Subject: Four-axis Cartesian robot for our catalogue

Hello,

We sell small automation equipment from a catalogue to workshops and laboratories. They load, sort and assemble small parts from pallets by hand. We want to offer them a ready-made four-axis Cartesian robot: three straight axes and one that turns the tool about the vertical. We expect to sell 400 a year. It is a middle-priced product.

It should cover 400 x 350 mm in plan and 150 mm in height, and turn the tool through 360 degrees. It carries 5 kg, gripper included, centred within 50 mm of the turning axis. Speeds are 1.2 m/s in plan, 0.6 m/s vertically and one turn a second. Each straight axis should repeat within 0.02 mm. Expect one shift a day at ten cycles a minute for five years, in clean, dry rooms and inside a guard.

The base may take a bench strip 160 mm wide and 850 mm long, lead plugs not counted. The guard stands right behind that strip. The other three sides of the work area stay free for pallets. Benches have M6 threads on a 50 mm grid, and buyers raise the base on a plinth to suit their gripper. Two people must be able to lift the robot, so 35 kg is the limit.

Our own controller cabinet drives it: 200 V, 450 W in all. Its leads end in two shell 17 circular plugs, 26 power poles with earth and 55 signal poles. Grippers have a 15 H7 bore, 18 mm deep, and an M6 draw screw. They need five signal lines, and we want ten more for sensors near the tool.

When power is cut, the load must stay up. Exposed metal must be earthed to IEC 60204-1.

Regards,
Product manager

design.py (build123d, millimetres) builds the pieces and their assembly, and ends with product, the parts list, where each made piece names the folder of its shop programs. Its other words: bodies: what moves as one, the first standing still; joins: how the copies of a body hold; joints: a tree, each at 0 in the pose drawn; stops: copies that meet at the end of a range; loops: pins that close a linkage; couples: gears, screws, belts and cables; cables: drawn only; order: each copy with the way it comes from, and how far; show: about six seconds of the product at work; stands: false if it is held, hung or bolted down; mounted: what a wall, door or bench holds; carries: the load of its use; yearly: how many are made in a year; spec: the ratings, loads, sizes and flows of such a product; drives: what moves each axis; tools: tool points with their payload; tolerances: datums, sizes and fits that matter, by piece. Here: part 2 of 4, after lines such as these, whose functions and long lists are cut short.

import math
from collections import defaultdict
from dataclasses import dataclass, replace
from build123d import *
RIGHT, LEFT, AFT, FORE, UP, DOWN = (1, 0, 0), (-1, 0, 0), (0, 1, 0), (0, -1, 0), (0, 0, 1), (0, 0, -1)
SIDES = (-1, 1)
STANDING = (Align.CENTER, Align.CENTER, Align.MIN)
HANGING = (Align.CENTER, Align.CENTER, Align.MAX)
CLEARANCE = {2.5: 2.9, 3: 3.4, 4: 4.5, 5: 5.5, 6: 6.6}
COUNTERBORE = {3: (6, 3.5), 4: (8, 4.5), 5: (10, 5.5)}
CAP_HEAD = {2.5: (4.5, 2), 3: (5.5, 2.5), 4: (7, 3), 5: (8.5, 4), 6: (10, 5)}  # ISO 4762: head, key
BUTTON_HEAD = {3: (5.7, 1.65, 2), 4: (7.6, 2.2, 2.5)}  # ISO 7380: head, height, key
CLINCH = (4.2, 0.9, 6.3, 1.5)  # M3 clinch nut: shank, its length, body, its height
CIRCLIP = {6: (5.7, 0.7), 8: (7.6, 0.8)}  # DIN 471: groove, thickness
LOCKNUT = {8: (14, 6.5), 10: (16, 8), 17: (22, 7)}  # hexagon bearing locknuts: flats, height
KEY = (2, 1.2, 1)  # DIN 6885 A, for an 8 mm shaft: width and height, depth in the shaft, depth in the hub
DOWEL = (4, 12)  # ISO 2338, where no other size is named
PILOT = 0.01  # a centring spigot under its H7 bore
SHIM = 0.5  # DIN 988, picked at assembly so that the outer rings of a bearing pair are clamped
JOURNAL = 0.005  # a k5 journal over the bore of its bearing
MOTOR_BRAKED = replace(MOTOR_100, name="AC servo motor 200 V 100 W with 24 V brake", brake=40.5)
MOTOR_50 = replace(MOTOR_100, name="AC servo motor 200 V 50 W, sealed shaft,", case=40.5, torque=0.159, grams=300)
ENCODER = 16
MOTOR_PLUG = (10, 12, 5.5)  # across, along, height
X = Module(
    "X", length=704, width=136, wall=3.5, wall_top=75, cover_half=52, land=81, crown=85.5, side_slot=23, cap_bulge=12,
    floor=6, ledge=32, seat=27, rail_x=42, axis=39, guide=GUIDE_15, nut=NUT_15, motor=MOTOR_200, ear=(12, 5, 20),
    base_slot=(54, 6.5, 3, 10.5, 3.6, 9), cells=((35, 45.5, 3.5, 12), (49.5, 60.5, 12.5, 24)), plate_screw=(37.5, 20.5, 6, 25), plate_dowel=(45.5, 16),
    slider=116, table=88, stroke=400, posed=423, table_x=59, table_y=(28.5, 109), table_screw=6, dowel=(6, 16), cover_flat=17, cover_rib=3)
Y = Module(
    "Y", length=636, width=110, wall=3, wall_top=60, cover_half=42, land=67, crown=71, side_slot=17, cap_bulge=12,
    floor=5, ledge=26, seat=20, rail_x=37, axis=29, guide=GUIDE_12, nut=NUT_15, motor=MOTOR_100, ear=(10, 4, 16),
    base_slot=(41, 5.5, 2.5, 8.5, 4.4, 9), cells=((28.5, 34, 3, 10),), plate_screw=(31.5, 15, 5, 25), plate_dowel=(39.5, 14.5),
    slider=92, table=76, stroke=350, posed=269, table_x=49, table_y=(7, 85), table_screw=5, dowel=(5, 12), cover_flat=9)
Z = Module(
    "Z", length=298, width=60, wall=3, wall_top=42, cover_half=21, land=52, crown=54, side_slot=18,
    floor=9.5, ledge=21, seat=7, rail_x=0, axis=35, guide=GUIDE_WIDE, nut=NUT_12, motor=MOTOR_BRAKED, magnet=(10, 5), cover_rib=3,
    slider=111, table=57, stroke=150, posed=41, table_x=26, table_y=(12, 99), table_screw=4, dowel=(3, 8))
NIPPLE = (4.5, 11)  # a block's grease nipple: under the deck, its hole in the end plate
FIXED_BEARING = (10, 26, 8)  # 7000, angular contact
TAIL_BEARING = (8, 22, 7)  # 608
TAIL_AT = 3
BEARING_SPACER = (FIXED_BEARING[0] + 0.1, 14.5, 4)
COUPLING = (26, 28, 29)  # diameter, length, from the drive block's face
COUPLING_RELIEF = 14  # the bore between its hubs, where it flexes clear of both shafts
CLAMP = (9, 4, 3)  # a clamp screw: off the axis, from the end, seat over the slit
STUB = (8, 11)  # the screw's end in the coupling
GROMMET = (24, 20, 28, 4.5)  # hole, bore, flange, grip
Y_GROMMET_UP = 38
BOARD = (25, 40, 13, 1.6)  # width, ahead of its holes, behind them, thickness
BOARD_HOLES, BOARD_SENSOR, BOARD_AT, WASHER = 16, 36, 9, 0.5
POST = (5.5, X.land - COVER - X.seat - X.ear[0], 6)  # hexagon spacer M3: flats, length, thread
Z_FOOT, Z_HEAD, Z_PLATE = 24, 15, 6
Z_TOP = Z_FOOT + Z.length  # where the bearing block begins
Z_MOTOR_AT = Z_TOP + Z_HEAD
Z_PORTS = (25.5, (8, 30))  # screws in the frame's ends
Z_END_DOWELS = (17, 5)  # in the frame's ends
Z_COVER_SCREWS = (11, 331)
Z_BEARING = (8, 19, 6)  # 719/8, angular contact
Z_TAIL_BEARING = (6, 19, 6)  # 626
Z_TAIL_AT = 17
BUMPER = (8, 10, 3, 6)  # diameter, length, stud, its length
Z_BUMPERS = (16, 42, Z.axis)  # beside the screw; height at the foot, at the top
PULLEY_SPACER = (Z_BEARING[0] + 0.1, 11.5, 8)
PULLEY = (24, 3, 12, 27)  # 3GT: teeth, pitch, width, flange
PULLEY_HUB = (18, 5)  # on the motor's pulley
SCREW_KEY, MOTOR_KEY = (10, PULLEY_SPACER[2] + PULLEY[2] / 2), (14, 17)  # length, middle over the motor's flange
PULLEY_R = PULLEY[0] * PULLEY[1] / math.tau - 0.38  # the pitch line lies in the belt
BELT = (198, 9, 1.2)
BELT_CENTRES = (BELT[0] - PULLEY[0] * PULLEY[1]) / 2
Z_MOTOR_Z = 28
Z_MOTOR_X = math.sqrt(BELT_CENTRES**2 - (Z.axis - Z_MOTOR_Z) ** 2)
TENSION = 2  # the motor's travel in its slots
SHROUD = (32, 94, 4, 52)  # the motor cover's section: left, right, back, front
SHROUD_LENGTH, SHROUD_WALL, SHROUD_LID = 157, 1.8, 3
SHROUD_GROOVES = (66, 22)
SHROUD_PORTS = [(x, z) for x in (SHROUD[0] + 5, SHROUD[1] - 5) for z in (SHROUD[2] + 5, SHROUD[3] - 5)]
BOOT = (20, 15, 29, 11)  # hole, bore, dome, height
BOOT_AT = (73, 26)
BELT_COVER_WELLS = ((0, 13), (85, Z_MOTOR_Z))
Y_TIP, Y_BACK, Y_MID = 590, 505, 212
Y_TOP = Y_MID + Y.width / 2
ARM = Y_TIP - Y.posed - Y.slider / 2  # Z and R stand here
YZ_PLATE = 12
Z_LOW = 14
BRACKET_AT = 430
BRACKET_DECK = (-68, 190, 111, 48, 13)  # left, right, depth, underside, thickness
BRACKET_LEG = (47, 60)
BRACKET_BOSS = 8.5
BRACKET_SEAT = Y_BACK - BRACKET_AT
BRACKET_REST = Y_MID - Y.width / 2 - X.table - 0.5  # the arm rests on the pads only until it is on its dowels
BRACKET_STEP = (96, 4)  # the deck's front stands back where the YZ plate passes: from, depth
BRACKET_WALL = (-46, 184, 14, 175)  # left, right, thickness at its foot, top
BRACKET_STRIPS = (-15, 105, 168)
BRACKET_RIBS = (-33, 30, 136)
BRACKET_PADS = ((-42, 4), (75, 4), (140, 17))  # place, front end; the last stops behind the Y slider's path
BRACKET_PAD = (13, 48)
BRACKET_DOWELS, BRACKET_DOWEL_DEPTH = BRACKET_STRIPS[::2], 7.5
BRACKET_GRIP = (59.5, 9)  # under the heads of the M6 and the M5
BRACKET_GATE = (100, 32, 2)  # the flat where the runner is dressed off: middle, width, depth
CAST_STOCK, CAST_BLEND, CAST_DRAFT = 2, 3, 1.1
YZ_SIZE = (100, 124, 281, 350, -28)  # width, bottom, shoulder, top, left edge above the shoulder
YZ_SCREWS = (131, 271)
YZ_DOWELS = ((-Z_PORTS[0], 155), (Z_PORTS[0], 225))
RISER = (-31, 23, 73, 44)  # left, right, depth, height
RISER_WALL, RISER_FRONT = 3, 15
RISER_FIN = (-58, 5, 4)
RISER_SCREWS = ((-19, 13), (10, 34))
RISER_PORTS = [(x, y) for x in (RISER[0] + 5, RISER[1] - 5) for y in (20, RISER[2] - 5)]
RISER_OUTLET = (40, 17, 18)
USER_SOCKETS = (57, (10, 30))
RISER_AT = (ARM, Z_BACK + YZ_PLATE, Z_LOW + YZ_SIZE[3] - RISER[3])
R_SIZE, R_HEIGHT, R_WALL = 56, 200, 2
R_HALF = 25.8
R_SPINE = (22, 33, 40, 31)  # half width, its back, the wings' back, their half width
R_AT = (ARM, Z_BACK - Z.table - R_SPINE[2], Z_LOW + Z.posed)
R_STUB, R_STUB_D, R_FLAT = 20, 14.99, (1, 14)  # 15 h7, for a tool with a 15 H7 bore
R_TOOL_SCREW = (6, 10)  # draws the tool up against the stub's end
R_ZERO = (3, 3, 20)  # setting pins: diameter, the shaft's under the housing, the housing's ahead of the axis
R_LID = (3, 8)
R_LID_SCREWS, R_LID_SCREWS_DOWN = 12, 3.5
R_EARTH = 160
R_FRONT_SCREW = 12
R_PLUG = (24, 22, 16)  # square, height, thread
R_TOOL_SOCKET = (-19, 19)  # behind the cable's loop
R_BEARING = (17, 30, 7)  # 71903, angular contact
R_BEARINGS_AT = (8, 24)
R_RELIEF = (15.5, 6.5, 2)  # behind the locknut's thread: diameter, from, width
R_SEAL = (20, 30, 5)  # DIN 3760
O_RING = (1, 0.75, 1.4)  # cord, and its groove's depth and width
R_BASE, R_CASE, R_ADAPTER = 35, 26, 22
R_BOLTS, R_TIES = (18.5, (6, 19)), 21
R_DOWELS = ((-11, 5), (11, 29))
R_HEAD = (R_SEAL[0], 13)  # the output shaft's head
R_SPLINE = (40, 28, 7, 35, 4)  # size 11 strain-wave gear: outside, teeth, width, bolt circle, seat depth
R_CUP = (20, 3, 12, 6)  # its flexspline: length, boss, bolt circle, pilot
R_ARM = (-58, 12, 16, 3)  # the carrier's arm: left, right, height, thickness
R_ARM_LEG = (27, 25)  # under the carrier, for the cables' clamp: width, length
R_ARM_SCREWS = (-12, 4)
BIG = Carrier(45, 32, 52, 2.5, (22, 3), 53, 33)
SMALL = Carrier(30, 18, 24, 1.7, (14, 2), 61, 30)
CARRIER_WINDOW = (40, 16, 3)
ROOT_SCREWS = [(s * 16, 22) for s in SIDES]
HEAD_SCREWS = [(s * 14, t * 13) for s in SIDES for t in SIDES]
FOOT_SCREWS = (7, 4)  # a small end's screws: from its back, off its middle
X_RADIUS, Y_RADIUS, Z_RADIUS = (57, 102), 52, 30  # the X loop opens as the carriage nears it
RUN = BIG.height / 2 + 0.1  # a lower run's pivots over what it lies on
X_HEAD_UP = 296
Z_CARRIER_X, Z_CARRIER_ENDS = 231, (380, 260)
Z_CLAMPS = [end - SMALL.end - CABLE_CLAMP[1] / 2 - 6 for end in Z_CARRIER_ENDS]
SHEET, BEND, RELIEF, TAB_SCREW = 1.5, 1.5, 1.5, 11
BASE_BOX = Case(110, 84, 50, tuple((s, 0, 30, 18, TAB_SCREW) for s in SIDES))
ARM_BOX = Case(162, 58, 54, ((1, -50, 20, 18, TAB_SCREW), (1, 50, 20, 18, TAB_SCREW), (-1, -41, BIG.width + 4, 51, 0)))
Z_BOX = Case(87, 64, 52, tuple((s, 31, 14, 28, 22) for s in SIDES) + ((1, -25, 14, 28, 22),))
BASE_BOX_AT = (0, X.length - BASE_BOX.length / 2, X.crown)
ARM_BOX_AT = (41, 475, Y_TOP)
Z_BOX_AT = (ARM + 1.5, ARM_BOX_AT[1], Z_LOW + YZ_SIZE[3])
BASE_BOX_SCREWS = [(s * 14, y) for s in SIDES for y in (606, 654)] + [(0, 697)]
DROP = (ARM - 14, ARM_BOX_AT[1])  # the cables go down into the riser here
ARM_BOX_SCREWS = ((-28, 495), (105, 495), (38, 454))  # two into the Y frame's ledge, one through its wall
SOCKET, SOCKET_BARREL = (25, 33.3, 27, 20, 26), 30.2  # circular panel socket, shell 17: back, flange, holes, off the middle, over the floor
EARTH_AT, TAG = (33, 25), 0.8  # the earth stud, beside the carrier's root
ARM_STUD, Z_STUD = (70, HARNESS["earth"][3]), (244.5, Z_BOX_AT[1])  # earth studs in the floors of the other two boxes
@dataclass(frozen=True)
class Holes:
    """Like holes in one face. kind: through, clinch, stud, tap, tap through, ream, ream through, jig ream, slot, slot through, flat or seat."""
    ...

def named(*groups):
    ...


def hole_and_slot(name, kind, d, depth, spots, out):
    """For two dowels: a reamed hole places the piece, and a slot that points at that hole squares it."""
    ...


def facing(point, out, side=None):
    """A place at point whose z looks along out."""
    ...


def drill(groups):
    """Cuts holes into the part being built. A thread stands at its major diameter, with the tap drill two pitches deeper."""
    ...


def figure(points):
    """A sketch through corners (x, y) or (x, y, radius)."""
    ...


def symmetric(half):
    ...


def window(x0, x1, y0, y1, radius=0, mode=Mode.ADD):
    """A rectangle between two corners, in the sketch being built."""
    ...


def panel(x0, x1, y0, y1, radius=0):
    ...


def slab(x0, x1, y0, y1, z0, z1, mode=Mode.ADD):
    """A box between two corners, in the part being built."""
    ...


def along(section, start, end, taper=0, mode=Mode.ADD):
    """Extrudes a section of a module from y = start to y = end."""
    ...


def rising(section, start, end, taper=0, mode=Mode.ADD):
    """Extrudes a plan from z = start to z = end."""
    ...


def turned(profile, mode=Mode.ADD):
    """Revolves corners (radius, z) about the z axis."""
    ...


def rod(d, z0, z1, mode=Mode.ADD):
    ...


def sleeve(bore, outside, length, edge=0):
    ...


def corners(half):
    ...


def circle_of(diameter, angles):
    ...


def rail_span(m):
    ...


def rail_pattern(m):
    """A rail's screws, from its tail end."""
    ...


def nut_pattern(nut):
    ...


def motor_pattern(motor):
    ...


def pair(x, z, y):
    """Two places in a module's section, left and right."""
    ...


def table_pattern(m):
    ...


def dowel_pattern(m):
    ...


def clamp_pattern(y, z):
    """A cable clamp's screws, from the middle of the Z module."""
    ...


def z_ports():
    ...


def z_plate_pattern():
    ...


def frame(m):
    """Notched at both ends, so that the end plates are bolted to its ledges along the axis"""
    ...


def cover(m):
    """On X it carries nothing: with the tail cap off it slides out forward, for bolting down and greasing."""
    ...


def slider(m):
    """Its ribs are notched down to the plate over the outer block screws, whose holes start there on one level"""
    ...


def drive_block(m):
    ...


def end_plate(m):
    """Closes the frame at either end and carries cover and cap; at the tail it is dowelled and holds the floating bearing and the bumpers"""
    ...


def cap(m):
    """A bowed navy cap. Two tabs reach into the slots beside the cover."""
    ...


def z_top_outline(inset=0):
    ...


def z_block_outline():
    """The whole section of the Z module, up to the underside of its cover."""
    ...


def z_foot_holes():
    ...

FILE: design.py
def make_z_foot_block():
    with BuildPart() as part:
        along(z_block_outline(), 0, Z_FOOT)
        drill(z_foot_holes())
    return part.part


def z_head_holes():
    hole, slot = hole_and_slot("dowel", "ream", Z.dowel[0], Z.dowel[1] / 2 + 0.5, pair(*Z_END_DOWELS, 0), FORE)
    return named(
        Holes("shaft", "flat", Z_BEARING[1] - 3, Z_HEAD, [(0, Z_HEAD, Z.axis)], AFT),
        Holes("bearing seat", "seat", Z_BEARING[1], 2 * Z_BEARING[2] + SHIM, [(0, Z_HEAD, Z.axis)], AFT),
        Holes("frame", "through", CLEARANCE[3], Z_HEAD, [(x, Z_HEAD, z) for x, z in z_ports()], AFT, COUNTERBORE[3]),
        Holes("motor plate", "tap through", 4, Z_HEAD, [(x, Z_HEAD, z) for x, z in z_plate_pattern()], AFT),
        Holes("dowel", "ream through", hole.d, Z_HEAD, [(x, Z_HEAD, z) for x, _, z in hole.spots], AFT), slot,
        Holes("bumpers", "tap", BUMPER[2], BUMPER[3] + 1, pair(*Z_BUMPERS[::2], 0), FORE),
        Holes("cover", "tap", 3, 3.8, [(0, Z_COVER_SCREWS[1] - Z_TOP, Z.crown - Z.cover_rib)], UP))


def make_z_bearing_block():
    with BuildPart() as part:
        along(z_block_outline(), 0, Z_HEAD)
        drill(z_head_holes())
    return part.part


def z_plate_holes():
    def at(spots):
        return [(x, Z_PLATE, z) for x, z in spots]

    return named(
        Holes("shaft", "through", Z_BEARING[1] - 3, Z_PLATE, at([(0, Z.axis)]), AFT),
        Holes("bearing block", "through", CLEARANCE[4], Z_PLATE, at(z_plate_pattern()), AFT),
        Holes("motor cover", "through", CLEARANCE[3], Z_PLATE, at(SHROUD_PORTS), AFT),
        Holes("belt cover", "tap through", 3, Z_PLATE, at(BELT_COVER_WELLS), AFT))


def make_z_motor_plate():
    """Holds the bearings' outer rings down and carries the motor, which slides to tension the belt"""
    with BuildSketch() as slots:
        with Locations((Z_MOTOR_X, Z_MOTOR_Z)):
            SlotCenterToCenter(TENSION, Z.motor.pilot[0] + 0.4)
            with Locations(*motor_pattern(Z.motor)):
                SlotCenterToCenter(TENSION, CLEARANCE[Z.motor.screw])
    with BuildPart() as part:
        along(z_top_outline(), 0, Z_PLATE)
        along(slots.sketch, 0, Z_PLATE, mode=Mode.SUBTRACT)
        drill(z_plate_holes())
    return part.part


def shroud_section():
    """Open toward the Z frame, with a screw boss in each corner and a groove in its front and its side."""
    left, right, back, front = SHROUD
    wall, boss, rim = SHROUD_WALL, 8.5, Z.width / 2 + 0.3
    outline = figure([(rim, back), (right, back, 3.5), (right, front, 3.5), (left, front, 2), (left, front - boss), (left + boss, front - boss, 2), (left + boss, front - wall, 1),
                      (right - boss, front - wall, 1), (right - boss, front - boss, 2), (right - wall, front - boss, 1), (right - wall, back + boss, 1), (right - boss, back + boss, 2),
                      (right - boss, back + wall, 1), (left + boss, back + wall, 1), (left + boss, back + boss, 2), (rim, back + boss)])
    with BuildSketch() as sketch:
        add(outline)
        with Locations((SHROUD_GROOVES[0], front + 1), (right + 1, SHROUD_GROOVES[1])):
            Circle(1.7, mode=Mode.SUBTRACT)
    return sketch.sketch


def shroud_holes():
    return named(Holes("motor plate", "tap", 3, 8, [(x, SHROUD_LENGTH, z) for x, z in SHROUD_PORTS], AFT),
                 Holes("lid", "tap", 3, 8, [(x, 0, z) for x, z in SHROUD_PORTS], FORE))


def make_z_motor_cover():
    with BuildPart() as part:
        along(shroud_section(), 0, SHROUD_LENGTH)
        drill(shroud_holes())
    return part.part


def shroud_lid_holes():
    return named(Holes("screws", "through", CLEARANCE[3], SHROUD_LID, [(x, 0, z) for x, z in SHROUD_PORTS], FORE),
                 Holes("boot", "through", BOOT[0], SHROUD_LID, [(BOOT_AT[0], 0, BOOT_AT[1])], FORE))


def make_z_motor_lid():
    with BuildPart() as part:
        along(panel(*SHROUD, 3.5), 0, SHROUD_LID)
        drill(shroud_lid_holes())
    return part.part


def make_pulley_spacer():
    return sleeve(*PULLEY_SPACER)


# ---------------------------------------------------------------- between the modules
def on_x_slider(spots):
    return [(x, y + X.posed - BRACKET_AT) for x, y in spots]


def bracket_leg(side):
    """A drafted leg with a blend at the inner side of its root, on the right leg at the outer side too, and a boss round each of its holes."""
    (inner, outer), depth, under = BRACKET_LEG, BRACKET_DECK[2], BRACKET_DECK[3]
    lean, blend, toe = math.tan(math.radians(CAST_DRAFT)) * (under + CAST_STOCK), CAST_BLEND + 1, outer + (CAST_BLEND + 1 if side > 0 else 0)
    section = [(inner - blend, under + 1), (inner - blend, under), (inner, under, CAST_BLEND), (inner + lean, -CAST_STOCK), (outer - lean, -CAST_STOCK),
               *([(outer, under, CAST_BLEND)] if side > 0 else []), (toe, under), (toe, under + 1)]
    with BuildPart() as part:
        along(figure([(side * p[0], *p[1:]) for p in section]), 0, depth)
        rising(panel(side * (inner - 2 * blend), side * (outer + 2 * blend), 0.5, depth - 0.5), under, -2 * CAST_STOCK, CAST_DRAFT, Mode.INTERSECT)
        with Locations(*[(x, y, under) for x, y in on_x_slider(table_pattern(X) + dowel_pattern(X)) if x * side > 0]):
            Cone(BRACKET_BOSS - 1, BRACKET_BOSS, under + CAST_STOCK, align=HANGING)
    return part.part


def blended(foot, top, head=None):
    """A drafted wall on the bracket's deck, or a rib that narrows to head, with a blend round its root."""
    deck, (x0, x1, y0, y1, _), rim = sum(BRACKET_DECK[3:]), foot, CAST_BLEND + 0.2
    with BuildPart() as part:
        if head:
            loft([Plane.XY.offset(deck) * panel(*foot), Plane.XY.offset(top) * panel(*head)])
        else:
            rising(panel(*foot), deck, top, CAST_DRAFT)
        slab(x0 - rim, x1 + rim, y0 - rim, y1 + rim, deck - 1, deck)
        fillet(part.faces().filter_by(Plane.XY).sort_by(Axis.Z)[1].inner_wires()[0].edges(), CAST_BLEND)
    return part.part


def xy_casting():
    """Two legs astride the X carrier, a deck, and a ribbed wall for the Y frame. It parts under the deck."""
    left, right, depth, under, thickness = BRACKET_DECK
    x0, x1, wall, top = BRACKET_WALL
    deck, face, pad = under + thickness, BRACKET_SEAT + 1.5, BRACKET_PAD[0] / 2
    walls = [blended((x0, x1, face, face + wall, 5), top),
             *[blended((x - 10, x + 10, BRACKET_SEAT - 3.8, face + 6, 4), top - 1) for x in BRACKET_STRIPS],
             *[blended((x - pad, x + pad, front, BRACKET_PAD[1], 3), BRACKET_REST + CAST_STOCK) for x, front in BRACKET_PADS],
             *[blended((x - 5.5, x + 5.5, face + 5, depth - 4, 2.5), top - 25, (x - 3.5, x + 3.5, face + 7, face + wall + 1, 2.5)) for x in BRACKET_RIBS]]
    legs, (step, back) = [bracket_leg(s) for s in SIDES], BRACKET_STEP
    with BuildPart() as part:
        rising(figure([(-BRACKET_LEG[1] - 1, 0, 3), (step - 2 * back, 0, 6), (step, back, 6), (right, back, 6), (right, depth, 6), (left, depth, 6), (left, 14, 10)]), under, deck, 2)
        for feature in legs + walls:
            add(feature)
    return part.part


def bracket_holes():
    deck, back = BRACKET_DECK[3] + BRACKET_DECK[4], BRACKET_SEAT + 1.5 + BRACKET_WALL[2]
    rows = [Y_MID - X.table + s * Y.base_slot[0] for s in SIDES]
    bolts = on_x_slider(table_pattern(X))
    return named(
        Holes("slider bolts", "through", CLEARANCE[X.table_screw], deck, [(x, y, 0) for x, y in bolts], DOWN),
        *hole_and_slot("dowel", "ream", X.dowel[0], X.dowel[1] / 2 + 1.5, [(x, y, 0) for x, y in on_x_slider(dowel_pattern(X))], DOWN),
        Holes("spot faces", "flat", 12.5, deck - BRACKET_GRIP[0], [(x, y, deck) for x, y in bolts], UP),
        Holes("arm dowels", "ream", Y.dowel[0], BRACKET_DOWEL_DEPTH, [(x, BRACKET_SEAT, Y_MID - X.table) for x in BRACKET_DOWELS], FORE),
        Holes("arm bolts", "through", CLEARANCE[5], back - BRACKET_SEAT, [(x, back, z) for x in BRACKET_STRIPS for z in rows], AFT, (10, back - BRACKET_SEAT - BRACKET_GRIP[1])))


def make_xy_bracket():
    (left, right, depth, under, thickness), (gate, flat, dressed) = BRACKET_DECK, BRACKET_GATE
    with BuildPart() as part:
        add(xy_casting())
        slab(left, right, 0, depth, -2 * CAST_STOCK, 0, Mode.SUBTRACT)
        slab(left, right, 0, BRACKET_PAD[1], BRACKET_REST, BRACKET_REST + 2 * CAST_STOCK, Mode.SUBTRACT)
        slab(left, right, BRACKET_PAD[1] + 5, BRACKET_SEAT, BRACKET_REST - 1, BRACKET_WALL[3], Mode.SUBTRACT)
        slab(gate - flat / 2, gate + flat / 2, depth - dressed, depth, under, under + thickness, Mode.SUBTRACT)
        drill(bracket_holes())
    return part.part


def yz_outline():
    width, bottom, shoulder, top, left = YZ_SIZE
    return figure([(-width / 2, bottom, 2), (width / 2, bottom, 2), (width / 2, top, 2), (left, top, 2), (left, shoulder, 7), (-width / 2, shoulder, 2)])


def yz_holes():
    def on_y_slider(spots):
        return [(Y.slider / 2 - y, Y_MID - Z_LOW + x) for x, y in spots]

    riser = [(x, RISER_AT[2] - Z_LOW + z, 0) for x in RISER_SCREWS[0] for z in RISER_SCREWS[1]]
    return named(
        Holes("Y slider", "through", CLEARANCE[5], YZ_PLATE, [(x, y, 0) for x, y in on_y_slider(table_pattern(Y))], UP, COUNTERBORE[5]),
        *hole_and_slot("Y dowel", "ream", Y.dowel[0], Y.dowel[1] / 2 + 1, [(x, y, -YZ_PLATE) for x, y in on_y_slider(dowel_pattern(Y))], DOWN),
        Holes("Z frame", "through", CLEARANCE[4], YZ_PLATE, [(s * Z_PORTS[0], y, -YZ_PLATE) for s in SIDES for y in YZ_SCREWS], DOWN, COUNTERBORE[4]),
        Holes("Z dowels", "ream", DOWEL[0], DOWEL[1] / 2, [(x, y, 0) for x, y in YZ_DOWELS], UP),
        Holes("riser", "through", CLEARANCE[4], YZ_PLATE, riser, UP, COUNTERBORE[4]))


def make_yz_plate():
    with BuildPart() as part:
        rising(yz_outline(), -YZ_PLATE, 0)
        drill(yz_holes())
    return part.part


def riser_section():
    """A duct with a double front wall, a screw boss in each corner, and a fin for the Z carrier."""
    left, right, depth, _ = RISER
    tip, fin, thick = RISER_FIN
    wall, front, boss = RISER_WALL, RISER_FRONT, 8.5
    outline = figure([(left, 0, 1), (right, 0, 1), (right, depth, 3), (left, depth, 3), (left, fin + thick, 1), (tip, fin + thick, 1), (tip, fin, 1), (left, fin, 1)])
    duct = figure([(left + boss, front, 1), (right - boss, front, 1), (right - boss, front + boss, 2), (right - wall, front + boss, 1), (right - wall, depth - boss, 1),
                   (right - boss, depth - boss, 2), (right - boss, depth - wall, 1), (left + boss, depth - wall, 1), (left + boss, depth - boss, 2), (left + wall, depth - boss, 1),
                   (left + wall, front + boss, 1), (left + boss, front + boss, 2)])
    first, second = RISER_SCREWS[0]
    with BuildSketch() as sketch:
        add(outline)
        add(duct, mode=Mode.SUBTRACT)
        for x0, x1 in ((left + wall, first - 4.5), (first + 4.5, second - 4.5)):
            window(x0, x1, wall, front - wall, 1.5, Mode.SUBTRACT)
    return sketch.sketch


def riser_holes():
    right, height = RISER[1], RISER[3]
    foot = Z_CARRIER_ENDS[0] - SMALL.end + FOOT_SCREWS[0] - RISER_AT[2]
    return named(
        Holes("plate", "tap", 4, 9.7, [(x, 0, z) for x in RISER_SCREWS[0] for z in RISER_SCREWS[1]], FORE),
        Holes("box", "tap", 3, 7.5, [(x, y, height) for x, y in RISER_PORTS], UP),
        Holes("carrier", "tap through", 3, RISER_FIN[2], [(Z_CARRIER_X - ARM + s * FOOT_SCREWS[1], RISER_FIN[1], foot) for s in SIDES], FORE),
        Holes("cable clamp", "tap through", 3, RISER_FIN[2], clamp_pattern(RISER_FIN[1], Z_CLAMPS[0] - RISER_AT[2]), FORE),
        Holes("motor leads", "through", RISER_OUTLET[2], RISER_WALL, [(right, *RISER_OUTLET[:2])], RIGHT),
        Holes("user sockets", "tap through", 8, RISER_WALL, [(right, USER_SOCKETS[0], z) for z in USER_SOCKETS[1]], RIGHT, pitch=1))


def make_cable_riser():
    with BuildPart() as part:
        rising(riser_section(), 0, RISER[3])
        drill(riser_holes())
    return part.part


# ---------------------------------------------------------------- rotary head: made pieces
R_CASE_TOP = R_BASE + R_CASE
R_MOTOR_AT = R_CASE_TOP + R_ADAPTER
R_SHOULDER = R_BEARINGS_AT[1] + R_BEARING[2]  # the shaft's head lies here on the upper bearing
R_CUP_AT = R_SHOULDER + R_HEAD[1]
R_COVER = R_HEIGHT - R_LID[0]
R_LID_UP = R_COVER - R_LID_SCREWS_DOWN
R_ARM_UP = Z_CARRIER_ENDS[1] - SMALL.end + FOOT_SCREWS[0] - R_AT[2]
QUARTERS, SIXTHS = range(0, 360, 90), range(0, 360, 60)


def r_square(half=R_HALF):
    return panel(-half, half, -half, half, 3)


def r_bolt_pattern():
    return [(s * R_BOLTS[0], z) for s in SIDES for z in R_BOLTS[1]]


def r_bracket_holes():
    _, spine, wings, _ = R_SPINE
    return named(
        Holes("Z slider", "through", CLEARANCE[Z.table_screw], wings - spine, [(x, spine, z) for x, z in table_pattern(Z)], FORE),
        *hole_and_slot("dowel", "ream", Z.dowel[0], Z.dowel[1] / 2 + 0.5, [(x, wings, z) for x, z in dowel_pattern(Z)], AFT),
        Holes("head", "tap through", 4, wings - R_HALF, [(x, R_HALF, z) for x, z in r_bolt_pattern()], FORE),
        Holes("head dowels", "ream", DOWEL[0], DOWEL[1] / 2, [(x, R_HALF, z) for x, z in R_DOWELS], FORE),
        Holes("carrier arm", "tap through", 3, spine - R_HALF, [(x, R_HALF, R_ARM_UP) for x in R_ARM_SCREWS], FORE),
        Holes("earth", "tap through", 4, spine - R_HALF, [(0, R_HALF, R_EARTH)], FORE),
        Holes("lid", "through", CLEARANCE[3], spine - R_HALF, [(s * R_LID_SCREWS, R_HALF, R_LID_UP) for s in SIDES], FORE))


def make_r_bracket():
    """A spine that carries the head and its lid and closes the back of its cover, and two wings on the Z slider."""
    half, spine, wings, span = R_SPINE
    with BuildPart() as part:
        slab(-half, half, R_HALF, spine, 0, R_COVER)
        slab(-span, span, spine, wings, 0, Z.slider)
        drill(r_bracket_holes())
    return part.part


def r_base_holes():
    return named(
        Holes("shaft", "flat", R_BEARING[1] - 4, R_BASE, [(0, 0, R_BASE)], UP),
        Holes("bearing seat", "seat", R_BEARING[1], R_BASE - R_BEARINGS_AT[0], [(0, 0, R_BASE)], UP),
        Holes("ties", "tap", 3, 9.5, [(x, y, R_BASE) for x, y in corners(R_TIES)], UP),
        Holes("bracket", "through", CLEARANCE[4], 2 * R_HALF, [(x, -R_HALF, z) for x, z in r_bolt_pattern()], FORE, COUNTERBORE[4]),
        *hole_and_slot("dowel", "ream", DOWEL[0], DOWEL[1] / 2 + 0.5, [(x, R_HALF, z) for x, z in R_DOWELS], AFT),
        Holes("zero pin", "ream", R_ZERO[0], 6, [(R_ZERO[0], -R_ZERO[2], 0)], DOWN),
        Holes("cover", "tap", 3, 7, [(0, -R_HALF, R_FRONT_SCREW)], FORE))


def make_r_bearing_housing():
    """R is zeroed where a pin through the shaft meets a pin in this underside"""
    with BuildPart() as part:
        rising(r_square(), 0, R_BASE)
        drill(r_base_holes())
    return part.part


def ring_groove(bore, z):
    """A step round a pilot's bore, for the O-ring that seals the joint."""
    return Holes("O-ring", "flat", bore + 2 * O_RING[2], O_RING[1], [(0, 0, z)], UP)


def r_case_holes():
    outside, _, _, circle, seat = R_SPLINE
    top = [(0, 0, R_CASE_TOP)]
    return named(
        Holes("shaft head", "flat", R_HEAD[0] + 4, R_CASE_TOP - R_SPIGOT_AT, top, UP),
        Holes("cup room and seal seat", "seat", R_SEAL[1], R_CASE_TOP - R_SEAL_AT, top, UP),
        Holes("spline seat", "seat", outside, seat, top, UP), ring_groove(outside, R_CASE_TOP),
        Holes("spline", "tap", 2.5, 6, [(x, y, R_CASE_TOP - seat) for x, y in circle_of(circle, QUARTERS)], UP),
        Holes("ties", "through", CLEARANCE[3], R_CASE, [(x, y, R_CASE_TOP) for x, y in corners(R_TIES)], UP))


R_SPIGOT, R_SPIGOT_AT = R_BEARING[1] - PILOT, R_SHOULDER + SHIM
R_SEAL_AT = R_CUP_AT - 1 - R_SEAL[2]


def make_r_gear_case():
    """Carries the circular spline and the shaft seal; its spigot holds the bearings' outer rings down"""
    with BuildPart() as part:
        rising(r_square(), R_BASE, R_CASE_TOP)
        rod(R_SPIGOT, R_SPIGOT_AT, R_BASE)
        drill(r_case_holes())
    return part.part


def r_adapter_holes():
    return named(
        Holes("motor pilot", "seat", MOTOR_50.pilot[0], R_ADAPTER, [(0, 0, R_CASE_TOP)], DOWN),
        Holes("spline seat", "seat", R_SPLINE[0], 6.5, [(0, 0, R_CASE_TOP)], DOWN), ring_groove(MOTOR_50.pilot[0], R_MOTOR_AT),
        Holes("motor", "tap", 4, 8.2, [(x, -y, R_MOTOR_AT) for x, y in motor_pattern(MOTOR_50)], UP),
        Holes("ties", "through", CLEARANCE[3], R_ADAPTER, [(x, y, R_MOTOR_AT) for x, y in corners(R_TIES)], UP, (COUNTERBORE[3][0], 6.5)))


def make_r_motor_adapter():
    with BuildPart() as part:
        rising(r_square(), R_CASE_TOP, R_MOTOR_AT)
        drill(r_adapter_holes())
    return part.part


R_PILOT, R_TIP = R_CUP[3] - PILOT, R_CUP_AT + R_CUP[1] - 0.5


def r_shaft_holes():
    return named(Holes("flexspline", "tap", 3, 5.8, [(x, y, R_CUP_AT) for x, y in circle_of(R_CUP[2], SIXTHS)], UP),
                 Holes("tool screw", "tap", *R_TOOL_SCREW, [(0, 0, -R_STUB)], DOWN),
                 Holes("zero pin", "ream through", R_ZERO[0], R_STUB_D, [(0, -R_STUB_D / 2, -R_ZERO[1])], FORE))


def make_r_shaft():
    """An M17 x 1 locknut draws the bearings up against its head, on which the seal runs."""
    shank, screwed, head, pilot = (R_BEARING[0] + JOURNAL) / 2, R_BEARING[0] / 2, R_HEAD[0] / 2, R_PILOT / 2
    stub, relief, low, high = R_STUB_D / 2, R_RELIEF[0] / 2, R_RELIEF[1], sum(R_RELIEF[1:])
    with BuildPart() as part:
        turned([(0, -R_STUB), (stub - 1, -R_STUB), (stub, 1 - R_STUB), (stub, 0), (screwed, screwed - stub), (screwed, low), (relief, low), (relief, high),
                (shank, high), (shank, R_SHOULDER), (head, R_SHOULDER), (head, R_CUP_AT - 1), (head - 0.4, R_CUP_AT), (pilot, R_CUP_AT), (pilot, R_TIP - 0.4), (pilot - 0.4, R_TIP), (0, R_TIP)])
        slab(-shank, shank, -shank, R_FLAT[0] - stub, -R_STUB, R_FLAT[1] - R_STUB, Mode.SUBTRACT)  # clocks the tool
        drill(r_shaft_holes())
    return part.part


R_GAP = R_BEARINGS_AT[1] - R_BEARINGS_AT[0] - R_BEARING[2]  # both spacers are ground to this together, which keeps the pair's preload
R_INNER_SPACER = (R_BEARING[0] + 0.1, R_BEARING[0] + 4, R_GAP)
R_OUTER_SPACER = (R_BEARING[1] - 4, R_BEARING[1] - 0.2, R_GAP)


def make_r_inner_spacer():
    return sleeve(*R_INNER_SPACER)


def make_r_outer_spacer():
    return sleeve(*R_OUTER_SPACER)


def r_cover_section():
    half, inner, lip = R_SIZE / 2, R_SIZE / 2 - R_WALL, R_SPINE[0] + 0.3
    return symmetric([(half, -half, 4), (half, half, 4), (lip, half), (lip, inner), (inner, inner, 2), (inner, -inner, 2)])


def r_lid_pattern(face):
    return [(face, s * R_LID_SCREWS, R_LID_UP) for s in SIDES]


def r_cover_holes():
    half = R_SIZE / 2
    return named(Holes("housing", "through", CLEARANCE[3], R_WALL, [(0, -half, R_FRONT_SCREW)], FORE),
                 Holes("lid, right", "through", CLEARANCE[3], R_WALL, r_lid_pattern(half), RIGHT),
                 Holes("lid, left", "through", CLEARANCE[3], R_WALL, r_lid_pattern(-half), LEFT))


def make_r_cover():
    with BuildPart() as part:
        rising(r_cover_section(), 0, R_COVER)
        drill(r_cover_holes())
    return part.part


def r_lid_outlines():
    """The lid's rim, and the spigot that enters the cover."""
    half = R_SIZE / 2
    return panel(-half, half, -half, half, 4), panel(-R_HALF - 0.1, R_HALF + 0.1, -R_HALF, R_HALF, 3)


def r_lid_holes():
    under = [(0, 0, R_COVER - R_LID[1])]
    return named(Holes("recess", "flat", 34, R_LID[1] - 3, under, DOWN),
                 Holes("plug", "tap through", R_PLUG[2], R_LID[0] + 3, [(0, 0, R_COVER - 3)], DOWN, pitch=1.5),
                 Holes("tool socket", "tap through", 8, sum(R_LID), [(*R_TOOL_SOCKET, R_COVER - R_LID[1])], DOWN, pitch=1),
                 Holes("spine", "tap", 3, 5.7, [(s * R_LID_SCREWS, R_HALF, R_LID_UP) for s in SIDES], AFT),
                 Holes("right", "tap", 3, 6.5, r_lid_pattern(R_HALF + 0.1), RIGHT),
                 Holes("left", "tap", 3, 6.5, r_lid_pattern(-R_HALF - 0.1), LEFT))


def make_r_lid():
    rim, spigot = r_lid_outlines()
    with BuildPart() as part:
        rising(rim, R_COVER, R_HEIGHT)
        rising(spigot, R_COVER - R_LID[1], R_COVER)
        drill(r_lid_holes())
    return part.part


def r_arm_holes():
    thickness = R_ARM[3]
    return named(Holes("bracket", "through", CLEARANCE[3], thickness, [(x, thickness, 0) for x in R_ARM_SCREWS], AFT),
                 Holes("carrier", "tap through", 3, thickness, [(Z_CARRIER_X - ARM + s * FOOT_SCREWS[1], thickness, 0) for s in SIDES], AFT),
                 Holes("cable clamp", "tap through", 3, thickness, clamp_pattern(thickness, Z_CLAMPS[1] - R_AT[2] - R_ARM_UP), AFT))


def make_carrier_arm():
    (left, right, height, thickness), (leg, length) = R_ARM, R_ARM_LEG
    outline = figure([(left, -length, 2), (left + leg, -length, 2), (left + leg, -height / 2, 2), (right, -height / 2, 2), (right, height / 2, 2), (left, height / 2, 2)])
    with BuildPart() as part:
        along(outline, 0, thickness)
        drill(r_arm_holes())
    return part.part


def board_holes():
    return named(Holes("screws", "through", 3.2, BOARD[3], [(s * BOARD_HOLES / 2, 0, BOARD[3]) for s in SIDES], UP))


def make_home_sensor_board():
    """A Hall switch at its far end senses the slider's magnet"""
    width, ahead, behind, thickness = BOARD
    with BuildPart() as part:
        rising(panel(-width / 2, width / 2, -ahead, behind), 0, thickness)
        drill(board_holes())
    return part.part


# ---------------------------------------------------------------- sheet boxes
def bend_section(reach, height):
    """A wall, its bend and a little of the floor."""
    outer = BEND + SHEET
    with BuildSketch() as sketch:
        with Locations((reach - outer, outer)):
            Circle(outer)
            Circle(BEND, mode=Mode.SUBTRACT)
        window(reach - outer, reach, 0, outer, mode=Mode.INTERSECT)
        window(reach - outer - 1, reach - outer, 0, SHEET)
        window(reach - SHEET, reach, outer, height)
    return sketch.sketch


def flange(out, reach, middle, width, height):
    """Bends a wall up from the sheet on z = 0; its outer face stands at reach along out."""
    section = bend_section(reach, height)
    across = Vector(RIGHT if out[1] else AFT)
    extrude(Plane(origin=across * middle, x_dir=out, z_dir=Vector(out).cross(Vector(UP))) * section, width / 2, both=True)


def tab_screws(case, face, height=None):
    """The lid's screws on each side, on the wall at face from the middle."""
    groups = {}
    for side, out in zip(SIDES, (FORE, AFT)):
        groups[out] = [(x, side * face, case.height - z if height else z) for s, x, _, _, z in case.tabs if s == side and z]
    return {out: spots for out, spots in groups.items() if spots}


def tray_screws(case):
    return [Holes("lid, " + ("front" if out == FORE else "back"), "clinch", CLINCH[0], SHEET, spots, out) for out, spots in tab_screws(case, case.width / 2 - SHEET).items()]


def lid_holes(case):
    """A lid is made lying on its top, so that its front is at +y."""
    return named(*[Holes("screws, " + ("front" if out == FORE else "back"), "through", CLEARANCE[3], SHEET, [(x, -y, z) for x, y, z in spots], (0, -out[1], 0))
                   for out, spots in tab_screws(case, case.width / 2, True).items()])


def tray(case, ends):
    """The floor, the end walls and the tabs of a box, in the part being built."""
    half, side, outer = case.length / 2, case.width / 2 - SHEET, BEND + SHEET
    slab(-half + outer * (LEFT in ends), half - outer * (RIGHT in ends), -side + 0.2, side - 0.2, 0, SHEET)
    for s, x, width, height, _ in case.tabs:
        slab(x - width / 2 - RELIEF, x + width / 2 + RELIEF, s * (side - outer - 1), s * side, 0, SHEET, Mode.SUBTRACT)
        flange((0, s, 0), side, x, width, height)
    for out in ends:
        flange(out, half, 0, 2 * side - 0.4, case.height - outer)


def lid(case, *notch):
    """A lid in the part being built. notch: where its front is left open for a carrier, from and to."""
    edges = (-case.length / 2, *notch, case.length / 2)
    slab(edges[0], edges[-1], -case.width / 2 + 4, case.width / 2 - 4, 0, SHEET)
    flange(FORE, case.width / 2, 0, case.length, case.height)
    for x0, x1 in zip(edges[::2], edges[1::2]):
        flange(AFT, case.width / 2, (x0 + x1) / 2, x1 - x0, case.height)


def carrier_window(point, out):
    """Cuts a window for a cord grip into the box being built."""
    extrude(Plane(origin=point, z_dir=out, x_dir=RIGHT if out[1] else AFT) * panel(-CARRIER_WINDOW[0] / 2, CARRIER_WINDOW[0] / 2, -CARRIER_WINDOW[1] / 2, CARRIER_WINDOW[1] / 2, CARRIER_WINDOW[2]),
            -SHEET, mode=Mode.SUBTRACT)


def base_tray_holes():
    """The base box lies along the X module, so that its x is the module's y."""
    half, middle = BASE_BOX.length / 2, BASE_BOX_AT[1]
    body, _, spacing, apart, up = SOCKET
    return named(
        Holes("cover", "through", CLEARANCE[3], SHEET, [(y - middle, -x, SHEET) for x, y in BASE_BOX_SCREWS], UP),
        Holes("motor leads", "through", GROMMET[0], SHEET, [(X.leads_at - middle, 0, SHEET)], UP),
        Holes("carrier", "clinch", CLINCH[0], SHEET, [(-half, y, RUN + z) for y, z in ROOT_SCREWS], LEFT),
        Holes("sockets", "through", body + 0.5, SHEET, [(half, s * apart, up) for s in SIDES], RIGHT),
        Holes("socket screws", "clinch", CLINCH[0], SHEET, [(half, s * apart + y, up + z) for s in SIDES for y, z in corners(spacing / 2)], RIGHT),
        Holes("earth", "through", CLEARANCE[4], SHEET, [(-half, -EARTH_AT[0], EARTH_AT[1])], LEFT), *tray_screws(BASE_BOX))


def make_base_box_tray():
    with BuildPart() as part:
        tray(BASE_BOX, (LEFT, RIGHT))
        carrier_window((-BASE_BOX.length / 2, 0, RUN), LEFT)
        drill(base_tray_holes())
    return part.part


def make_base_box_lid():
    with BuildPart() as part:
        lid(BASE_BOX)
        drill(lid_holes(BASE_BOX))
    return part.part


def arm_tray_holes():
    x0, y0, z0 = ARM_BOX_AT
    return named(
        Holes("frame", "through", CLEARANCE[3], SHEET, [(x - x0, y - y0, SHEET) for x, y in ARM_BOX_SCREWS], UP),
        Holes("earth", "stud", 4, SHEET, [(ARM_STUD[0] - x0, ARM_STUD[1] - y0, SHEET)], UP),
        Holes("motor leads", "through", GROMMET[0], SHEET, [(Y_TIP - Y.leads_at - x0, Y_BACK - Y_GROMMET_UP - y0, SHEET)], UP),
        Holes("Y carrier", "clinch", CLINCH[0], SHEET, [(ARM_BOX.length / 2, y, RUN + z) for y, z in ROOT_SCREWS], RIGHT),
        Holes("X carrier", "clinch", CLINCH[0], SHEET, [(x - x0, SHEET - ARM_BOX.width / 2, X_HEAD_UP - z0 + z) for x, z in HEAD_SCREWS], FORE), *tray_screws(ARM_BOX))


def make_arm_box_tray():
    with BuildPart() as part:
        tray(ARM_BOX, (LEFT, RIGHT))
        carrier_window((ARM_BOX.length / 2, 0, RUN), RIGHT)
        carrier_window((-ARM_BOX_AT[0], SHEET - ARM_BOX.width / 2, X_HEAD_UP - Y_TOP), FORE)
        drill(arm_tray_holes())
    return part.part


def make_arm_box_lid():
    """Lifts off past the X carrier's head."""
    with BuildPart() as part:
        lid(ARM_BOX, *[s * (BIG.width / 2 + 1) - ARM_BOX_AT[0] for s in SIDES])
        drill(lid_holes(ARM_BOX))
    return part.part

Y_UPPER = Y_TOP + RUN + 2 * Y_RADIUS  # height of the Y carrier's upper run


def z_tray_holes():
    x0, y0, z0 = Z_BOX_AT
    return named(
        Holes("riser", "through", CLEARANCE[3], SHEET, [(x + RISER_AT[0] - x0, y + RISER_AT[1] - y0, SHEET) for x, y in RISER_PORTS], UP),
        Holes("earth", "stud", 4, SHEET, [(Z_STUD[0] - x0, Z_STUD[1] - y0, SHEET)], UP),
        Holes("carrier", "clinch", CLINCH[0], SHEET, [(SHEET - Z_BOX.length / 2, y, Y_UPPER - z0 + z) for y, z in HEAD_SCREWS], RIGHT), *tray_screws(Z_BOX))


def make_z_box_tray():
    with BuildPart() as part:
        tray(Z_BOX, (LEFT,))
        carrier_window((DROP[0] - Z_BOX_AT[0], DROP[1] - Z_BOX_AT[1], SHEET), UP)
        drill(z_tray_holes())
    return part.part


def make_z_box_lid():
    with BuildPart() as part:
        lid(Z_BOX)
        drill(lid_holes(Z_BOX))
    return part.part


def make_x_frame():
    return frame(X)


def make_y_frame():
    return frame(Y)


def make_x_cover():
    return cover(X)


def make_y_cover():
    return cover(Y)


def make_z_cover():
    return cover(Z)


def make_x_slider():
    return slider(X)


def make_y_slider():
    return slider(Y)


def make_x_drive_block():
    return drive_block(X)


def make_y_drive_block():
    return drive_block(Y)


def make_x_end_plate():
    return end_plate(X)


def make_y_end_plate():
    return end_plate(Y)


def make_x_cap():
    return cap(X)


def make_y_cap():
    return cap(Y)


# ---------------------------------------------------------------- bought parts: fasteners
def screw(kind, d, length):
    """ISO 4762, ISO 7380 and ISO 4026 socket screws."""
    r, tip = d / 2, 0.12 * d
    shank = [(0, -length), (r - tip, -length), (r, tip - length)]
    if kind == "Cap":
        (head, key), top = CAP_HEAD[d], d
        profile = [(r, 0), (head / 2, 0), (head / 2, 0.9 * d), (head / 2 - 0.09 * d, d), (0, d)]
    elif kind == "Button":
        head, top, key = BUTTON_HEAD[d]
        profile = [(r, 0), (head / 2, 0), (head / 2, 0.15 * top), (0.4 * head, 0.65 * top), (0.25 * head, top), (0, top)]
    else:
        top, key = 0, r
        profile = [(r, 0), (0, 0)]
    with BuildPart() as part:
        turned(shank + profile)
        with BuildSketch(Plane.XY.offset(top)):
            RegularPolygon(key / 2, 6, major_radius=False)
        extrude(amount=-0.55 * (top or d), mode=Mode.SUBTRACT)
    return part.part


def pin(d, length, edge):
    with BuildPart() as part:
        rod(d, 0, length)
        chamfer(part.edges().filter_by(GeomType.CIRCLE), edge)
    return part.part


def nut(d, flats, height, sides=6):
    with BuildPart() as part:
        with BuildSketch():
            RegularPolygon(flats / 2, sides, major_radius=False, rotation=45 * (sides == 4))
            Circle(d / 2, mode=Mode.SUBTRACT)
        extrude(amount=height)
    return part.part


def locknut_holes(d):
    flats, height = LOCKNUT[d]
    return named(Holes("set screw", "tap through", 3, flats / 2, [(0, -flats / 2, height / 2)], FORE))


def locknut(d):
    """A socket spanner tightens it, and its set screw locks it on the thread. The brass pad under that screw is left out"""
    flats, height = LOCKNUT[d]
    with BuildPart() as part:
        add(nut(d, flats, height))
        shaft([(0, 0), (flats - 1.5, 0.5), (1.13 * flats, height)], Mode.INTERSECT)
        drill(locknut_holes(d))
    return part.part


def post():
    flats, length, stud = POST
    with BuildPart() as part:
        with BuildSketch():
            RegularPolygon(flats / 2, 6, major_radius=False, rotation=30)
        extrude(amount=length)
        rod(3, -stud, 0)
        rod(3, length - 8, length, Mode.SUBTRACT)
    return part.part


def key(length):
    """DIN 6885 A, on the floor of its keyway."""
    with BuildPart() as part:
        with BuildSketch():
            SlotOverall(length, KEY[0])
        extrude(amount=KEY[0])
    return part.part


def key_place(d, middle):
    """On the +y side of a shaft that lies along z."""
    return facing((0, d / 2 - KEY[1], middle), AFT, UP)


def o_ring(bore):
    with BuildPart() as part:
        Torus((bore + O_RING[0]) / 2, O_RING[0] / 2)
    return part.part


def shaft_seal():
    """A rubber-covered ring, open toward the grease, with its lip drawn into the shaft."""
    bore, outside, width = R_SEAL
    lip, rim = bore / 2 - 0.2, outside / 2
    with BuildPart() as part:
        turned([(lip + 1, 0), (rim, 0), (rim, width), (rim - 1.2, width), (rim - 1.2, 1.2), (lip + 2, 1.2), (lip + 1.8, width - 0.8), (lip + 0.8, width - 0.8), (lip, width - 1.8)])
    return part.part


def clinch_nut():
    shank, length, body, height = CLINCH
    with BuildPart() as part:
        shaft([(0, -length), (shank, 0), (body, height)])
        rod(3, -length, height, Mode.SUBTRACT)
    return part.part


def circlip(groove, thickness):
    """DIN 471, as it sits in its groove."""
    with BuildPart() as part:
        with BuildSketch():
            with Locations((0, -0.3)):
                Circle(groove / 2 + 1.5)
            window(-2.6, 2.6, 0, groove / 2 + 2.2, 0.8)
            Circle(groove / 2, mode=Mode.SUBTRACT)
            window(-0.4, 0.4, 0, groove, mode=Mode.SUBTRACT)
        extrude(amount=thickness)
    return part.part


def ring_sizes(bearing):
    """The outside of a ball bearing's inner ring, and the bore of its outer ring with the seals."""
    bore, outside, _ = bearing
    rim = round(bore + 0.32 * (outside - bore), 1)
    return rim, rim + 0.5


# ---------------------------------------------------------------- bought parts: guides and drives
def rail_section(guide, play=0):
    half, height = guide.rail[0] / 2 + play, guide.rail[1] + play
    return symmetric([(half, -play), (half, height - 7), (half - 1.2, height - 5.5), (half - 1.2, height - 4), (half, height - 2.6), (half, height - 1.2), (half - 1, height)])


def rail_holes(m):
    _, height, _, size, _, sunk = m.guide.rail
    return named(Holes("screws", "through", CLEARANCE[size], height, [(0, y, height) for y in rail_pattern(m)], UP, (CAP_HEAD[size][0] + 0.5, sunk)))


def rail(m):
    start, end = rail_span(m)
    with BuildPart() as part:
        along(rail_section(m.guide), 0, end - start)
        drill(rail_holes(m))
    return part.part


def block_holes(guide):
    across, lengthwise, size, depth = guide.holes
    return named(Holes("slider", "tap through", size, depth, [(x * across / 2, y * lengthwise / 2, guide.block[1]) for x, y in corners(1)], UP))


def guide_block(guide):
    """A steel body between two ball returns with wipers, and a grease nipple on the larger sizes."""
    width, height, length, steel, gap = guide.block
    with BuildPart() as part:
        along(panel(-width / 2, width / 2, gap, height, 0.6), -steel / 2, steel / 2)
        along(panel(0.5 - width / 2, width / 2 - 0.5, gap + 0.2, height - 0.7, 1), -length / 2, length / 2)
        if height > 15:
            with Locations(facing((0, -length / 2, height - NIPPLE[0]), FORE)):
                Cone(2.5, 1.6, 5, align=STANDING)
        along(rail_section(guide, 0.03), -length, length, mode=Mode.SUBTRACT)
        drill(block_holes(guide))
    return part.part


def shaft(steps, mode=Mode.ADD):
    """Turns (diameter, end) steps up the z axis, from the first step's end."""
    points = [(0, steps[0][1])]
    for (_, start), (d, end) in zip(steps, steps[1:]):
        points += [(d / 2, start), (d / 2, end)]
    turned([*points, (0, steps[-1][1])], mode)


def lock_thread(m):
    """Diameter and span of the locknut's thread on a ball screw."""
    if m is Z:
        start = Z_MOTOR_AT + PULLEY_SPACER[2] + PULLEY[2]
        return Z_BEARING[0], start - 1, start + LOCKNUT[Z_BEARING[0]][1] + 0.5
    start = m.drive_at + 2 * FIXED_BEARING[2] + BEARING_SPACER[2]
    return FIXED_BEARING[0], start - 1, m.drive_at + COUPLING[2] - 1


def ball_screw(m):
    """Bought with its ends machined; a hexagon key in its tail holds it against the locknut. The ball track is left plain"""
    journal, _, end = lock_thread(m)
    (tail, _, width), at = (Z_TAIL_BEARING, Z_TAIL_AT) if m is Z else (TAIL_BEARING, TAIL_AT)
    groove, clip = CIRCLIP[tail]
    steps = [(0, at - 2.5), (tail, at - clip - 0.1), (groove, at), (tail + JOURNAL, at + width), (tail + 3.5, at + width + 2)]
    if m is Z:
        seat = Z_MOTOR_AT - 2 * Z_BEARING[2]
        steps += [(m.nut.shaft, seat - 2), (m.nut.shaft - 1, seat), (journal, end)]
    else:
        steps += [(m.nut.shaft, m.drive_at), (journal, end), (STUB[0], end + STUB[1])]
    with BuildPart() as part:
        shaft(steps)
        with BuildSketch(Plane.XY.offset(steps[0][1])):
            RegularPolygon(tail / 4, 6, major_radius=False)
        extrude(amount=tail / 2, mode=Mode.SUBTRACT)
        if m is Z:
            add(key_place(journal, Z_MOTOR_AT + SCREW_KEY[1]) * key(SCREW_KEY[0]), mode=Mode.SUBTRACT)
    return part.part


def ball_nut_holes(n):
    thickness = n.flange[2]
    return named(Holes("screws", "through", CLEARANCE[n.screw], thickness, [(x, y, thickness) for x, y in nut_pattern(n)], UP, COUNTERBORE[n.screw]))


def ball_nut(n):
    d, flats, thickness = n.flange
    with BuildPart() as part:
        rod(d, 0, thickness)
        slab(-d, d, -flats / 2, flats / 2, 0, thickness, Mode.INTERSECT)
        rod(n.body[0] - 0.04, -n.body[1], 0)
        rod(n.shaft + 0.06, -n.body[1], thickness, Mode.SUBTRACT)
        drill(ball_nut_holes(n))
    return part.part


def octagon(size, corner):
    """A square whose corners are cut back to this radius, for the flange screws."""
    half, short = size / 2, corner * math.sqrt(2) - size / 2
    return symmetric([(short, -half), (half, -short), (half, short), (short, half)])


def motor_outline(motor, less=0):
    return octagon(motor.size - 2 * less, motor.circle / 2 - CAP_HEAD[motor.screw][0] / 2 - 0.8)


def motor_plug(motor, side, z):
    """Where a lead plugs in: the middle of the socket's top."""
    return Vector(side * (MOTOR_PLUG[0] / 2 + 1), motor.size / 2 + MOTOR_PLUG[2], z)


def motor_plugs(motor):
    """The sockets for power, the encoder and the brake."""
    reach = MOTOR_PLUG[1] / 2 + 0.5
    return motor_plug(motor, 1, reach - motor.case), motor_plug(motor, -1, -motor.case - motor.brake - reach), motor_plug(motor, 1, reach - motor.case - motor.brake)


def add_socket(top):
    wide, long, high = MOTOR_PLUG
    slab(top.X - wide / 2, top.X + wide / 2, top.Y - high - 3, top.Y, top.Z - long / 2, top.Z + long / 2)


def motor_holes(motor):
    return named(Holes("flange", "through", CLEARANCE[motor.screw], motor.flange, [(x, y, -motor.flange) for x, y in motor_pattern(motor)], DOWN))


def stator(motor):
    """Flange and pilot on z = 0, the case with its windings below."""
    half = motor.size / 2
    with BuildPart() as part:
        rising(panel(-half, half, -half, half, 3), -motor.flange, 0)
        rising(motor_outline(motor), -motor.case, -motor.flange)
        rod(motor.pilot[0] - PILOT, 0, motor.pilot[1])
        add_socket(motor_plugs(motor)[0])
        rod(motor.shaft[0] + 0.06, -motor.case, motor.pilot[1], Mode.SUBTRACT)
        rod(half + 1, 8 - motor.case, -10, Mode.SUBTRACT)
        drill(motor_holes(motor))
    return part.part


def rotor(motor):
    """The shaft with its magnets. Z's has a keyway, and R's a flat for the wave generator's set screw."""
    d, length = motor.shaft
    with BuildPart() as part:
        shaft([(0, -motor.case - motor.brake - 8), (d, 8.1 - motor.case), (motor.size / 2, -10.1), (d, length)])
        if motor is MOTOR_BRAKED:
            add(key_place(d, MOTOR_KEY[1]) * key(MOTOR_KEY[0]), mode=Mode.SUBTRACT)
        if motor is MOTOR_50:
            slab(-d, d, d / 2 - 0.5, d, 7, length, Mode.SUBTRACT)
    return part.part


def motor_stage(motor, top, length, socket, less):
    """The brake or the encoder on a motor's back."""
    with BuildPart() as part:
        rising(motor_outline(motor, less), top - length, top)
        add_socket(socket)
        rod(motor.shaft[0] + 0.5, -motor.case - motor.brake - 9, top, Mode.SUBTRACT)
    return part.part


def encoder(motor):
    return motor_stage(motor, -motor.case - motor.brake, ENCODER, motor_plugs(motor)[1], 1)


def brake(motor):
    return motor_stage(motor, -motor.case, motor.brake, motor_plugs(motor)[2], 0)


def coupling_holes():
    offset, inset, seat = CLAMP
    return named(Holes("clamps", "tap through", 3, 16, [(offset, -seat, z) for z in (inset, COUPLING[1] - inset)], FORE))


def coupling(motor):
    """A flexible slit coupling with a clamp hub at each end. It parts the motor's shaft from the screw's bearings."""
    outside, length, _ = COUPLING
    hub = 2 * CLAMP[1]
    with BuildPart() as part:
        rod(outside, 0, length)
        rod(STUB[0], 0, length, Mode.SUBTRACT)
        rod(motor.shaft[0], length - hub, length, Mode.SUBTRACT)
        rod(COUPLING_RELIEF, hub, length - hub, Mode.SUBTRACT)
        for z0, z1 in ((0, hub + 0.8), (length - hub - 0.8, length)):
            slab(0, outside, -0.5, 0.5, z0, z1, Mode.SUBTRACT)
        for k in range(4):
            z = hub + k * (length - 2 * hub - 0.8) / 3
            x0, x1 = (-outside, 8) if k in (1, 2) else (-8, outside)
            slab(x0, x1, -outside, outside, z, z + 0.8, Mode.SUBTRACT)
        drill(coupling_holes())
        with Locations(*[facing(p, FORE) for p in coupling_holes()["clamps"].spots]):
            Cylinder(2.9, outside, align=STANDING, mode=Mode.SUBTRACT)
            Cylinder(CLEARANCE[3] / 2, CLAMP[2], align=HANGING, mode=Mode.SUBTRACT)
    return part.part


def pulley_holes():
    hub, length = PULLEY_HUB
    return named(Holes("set screw", "tap through", 3, hub / 2, [(0, hub / 2, PULLEY[2] + length / 2)], AFT))


def pulley(flanged):
    """Keyed. The screw's has flanges and is clamped by the locknut; the motor's has a hub with a set screw over the key."""
    (teeth, _, width, rim), bore, length = PULLEY, Z_BEARING[0], PULLEY[2] + PULLEY_HUB[1]
    with BuildPart() as part:
        with BuildSketch():
            Circle(PULLEY_R)
            with PolarLocations(PULLEY_R - 0.3, teeth):
                Circle(0.85, mode=Mode.SUBTRACT)
        extrude(amount=width)
        if flanged:
            rod(rim, 0, 1)
            rod(rim, width - 1, width)
        else:
            rod(PULLEY_HUB[0], width, length)
            drill(pulley_holes())
        rod(bore + 0.02, 0, length, Mode.SUBTRACT)
        slab(-KEY[0] / 2, KEY[0] / 2, 0, bore / 2 + KEY[2], 0, length, Mode.SUBTRACT)
    return part.part


def belt():
    """Drawn without its teeth"""
    with BuildPart() as part:
        with BuildSketch():
            ends = (BELT_CENTRES / 2, 0), (0, 0)
            SlotCenterPoint(*ends, 2 * (PULLEY_R + BELT[2]))
            SlotCenterPoint(*ends, 2 * PULLEY_R, mode=Mode.SUBTRACT)
        extrude(amount=BELT[1] / 2, both=True)
    return part.part


R_SPLINE_AT = R_CASE_TOP - R_SPLINE[4]
R_WAVE = (R_SPLINE[1] - 1.3, 6, 16, 8)  # the wave generator's disc and hub
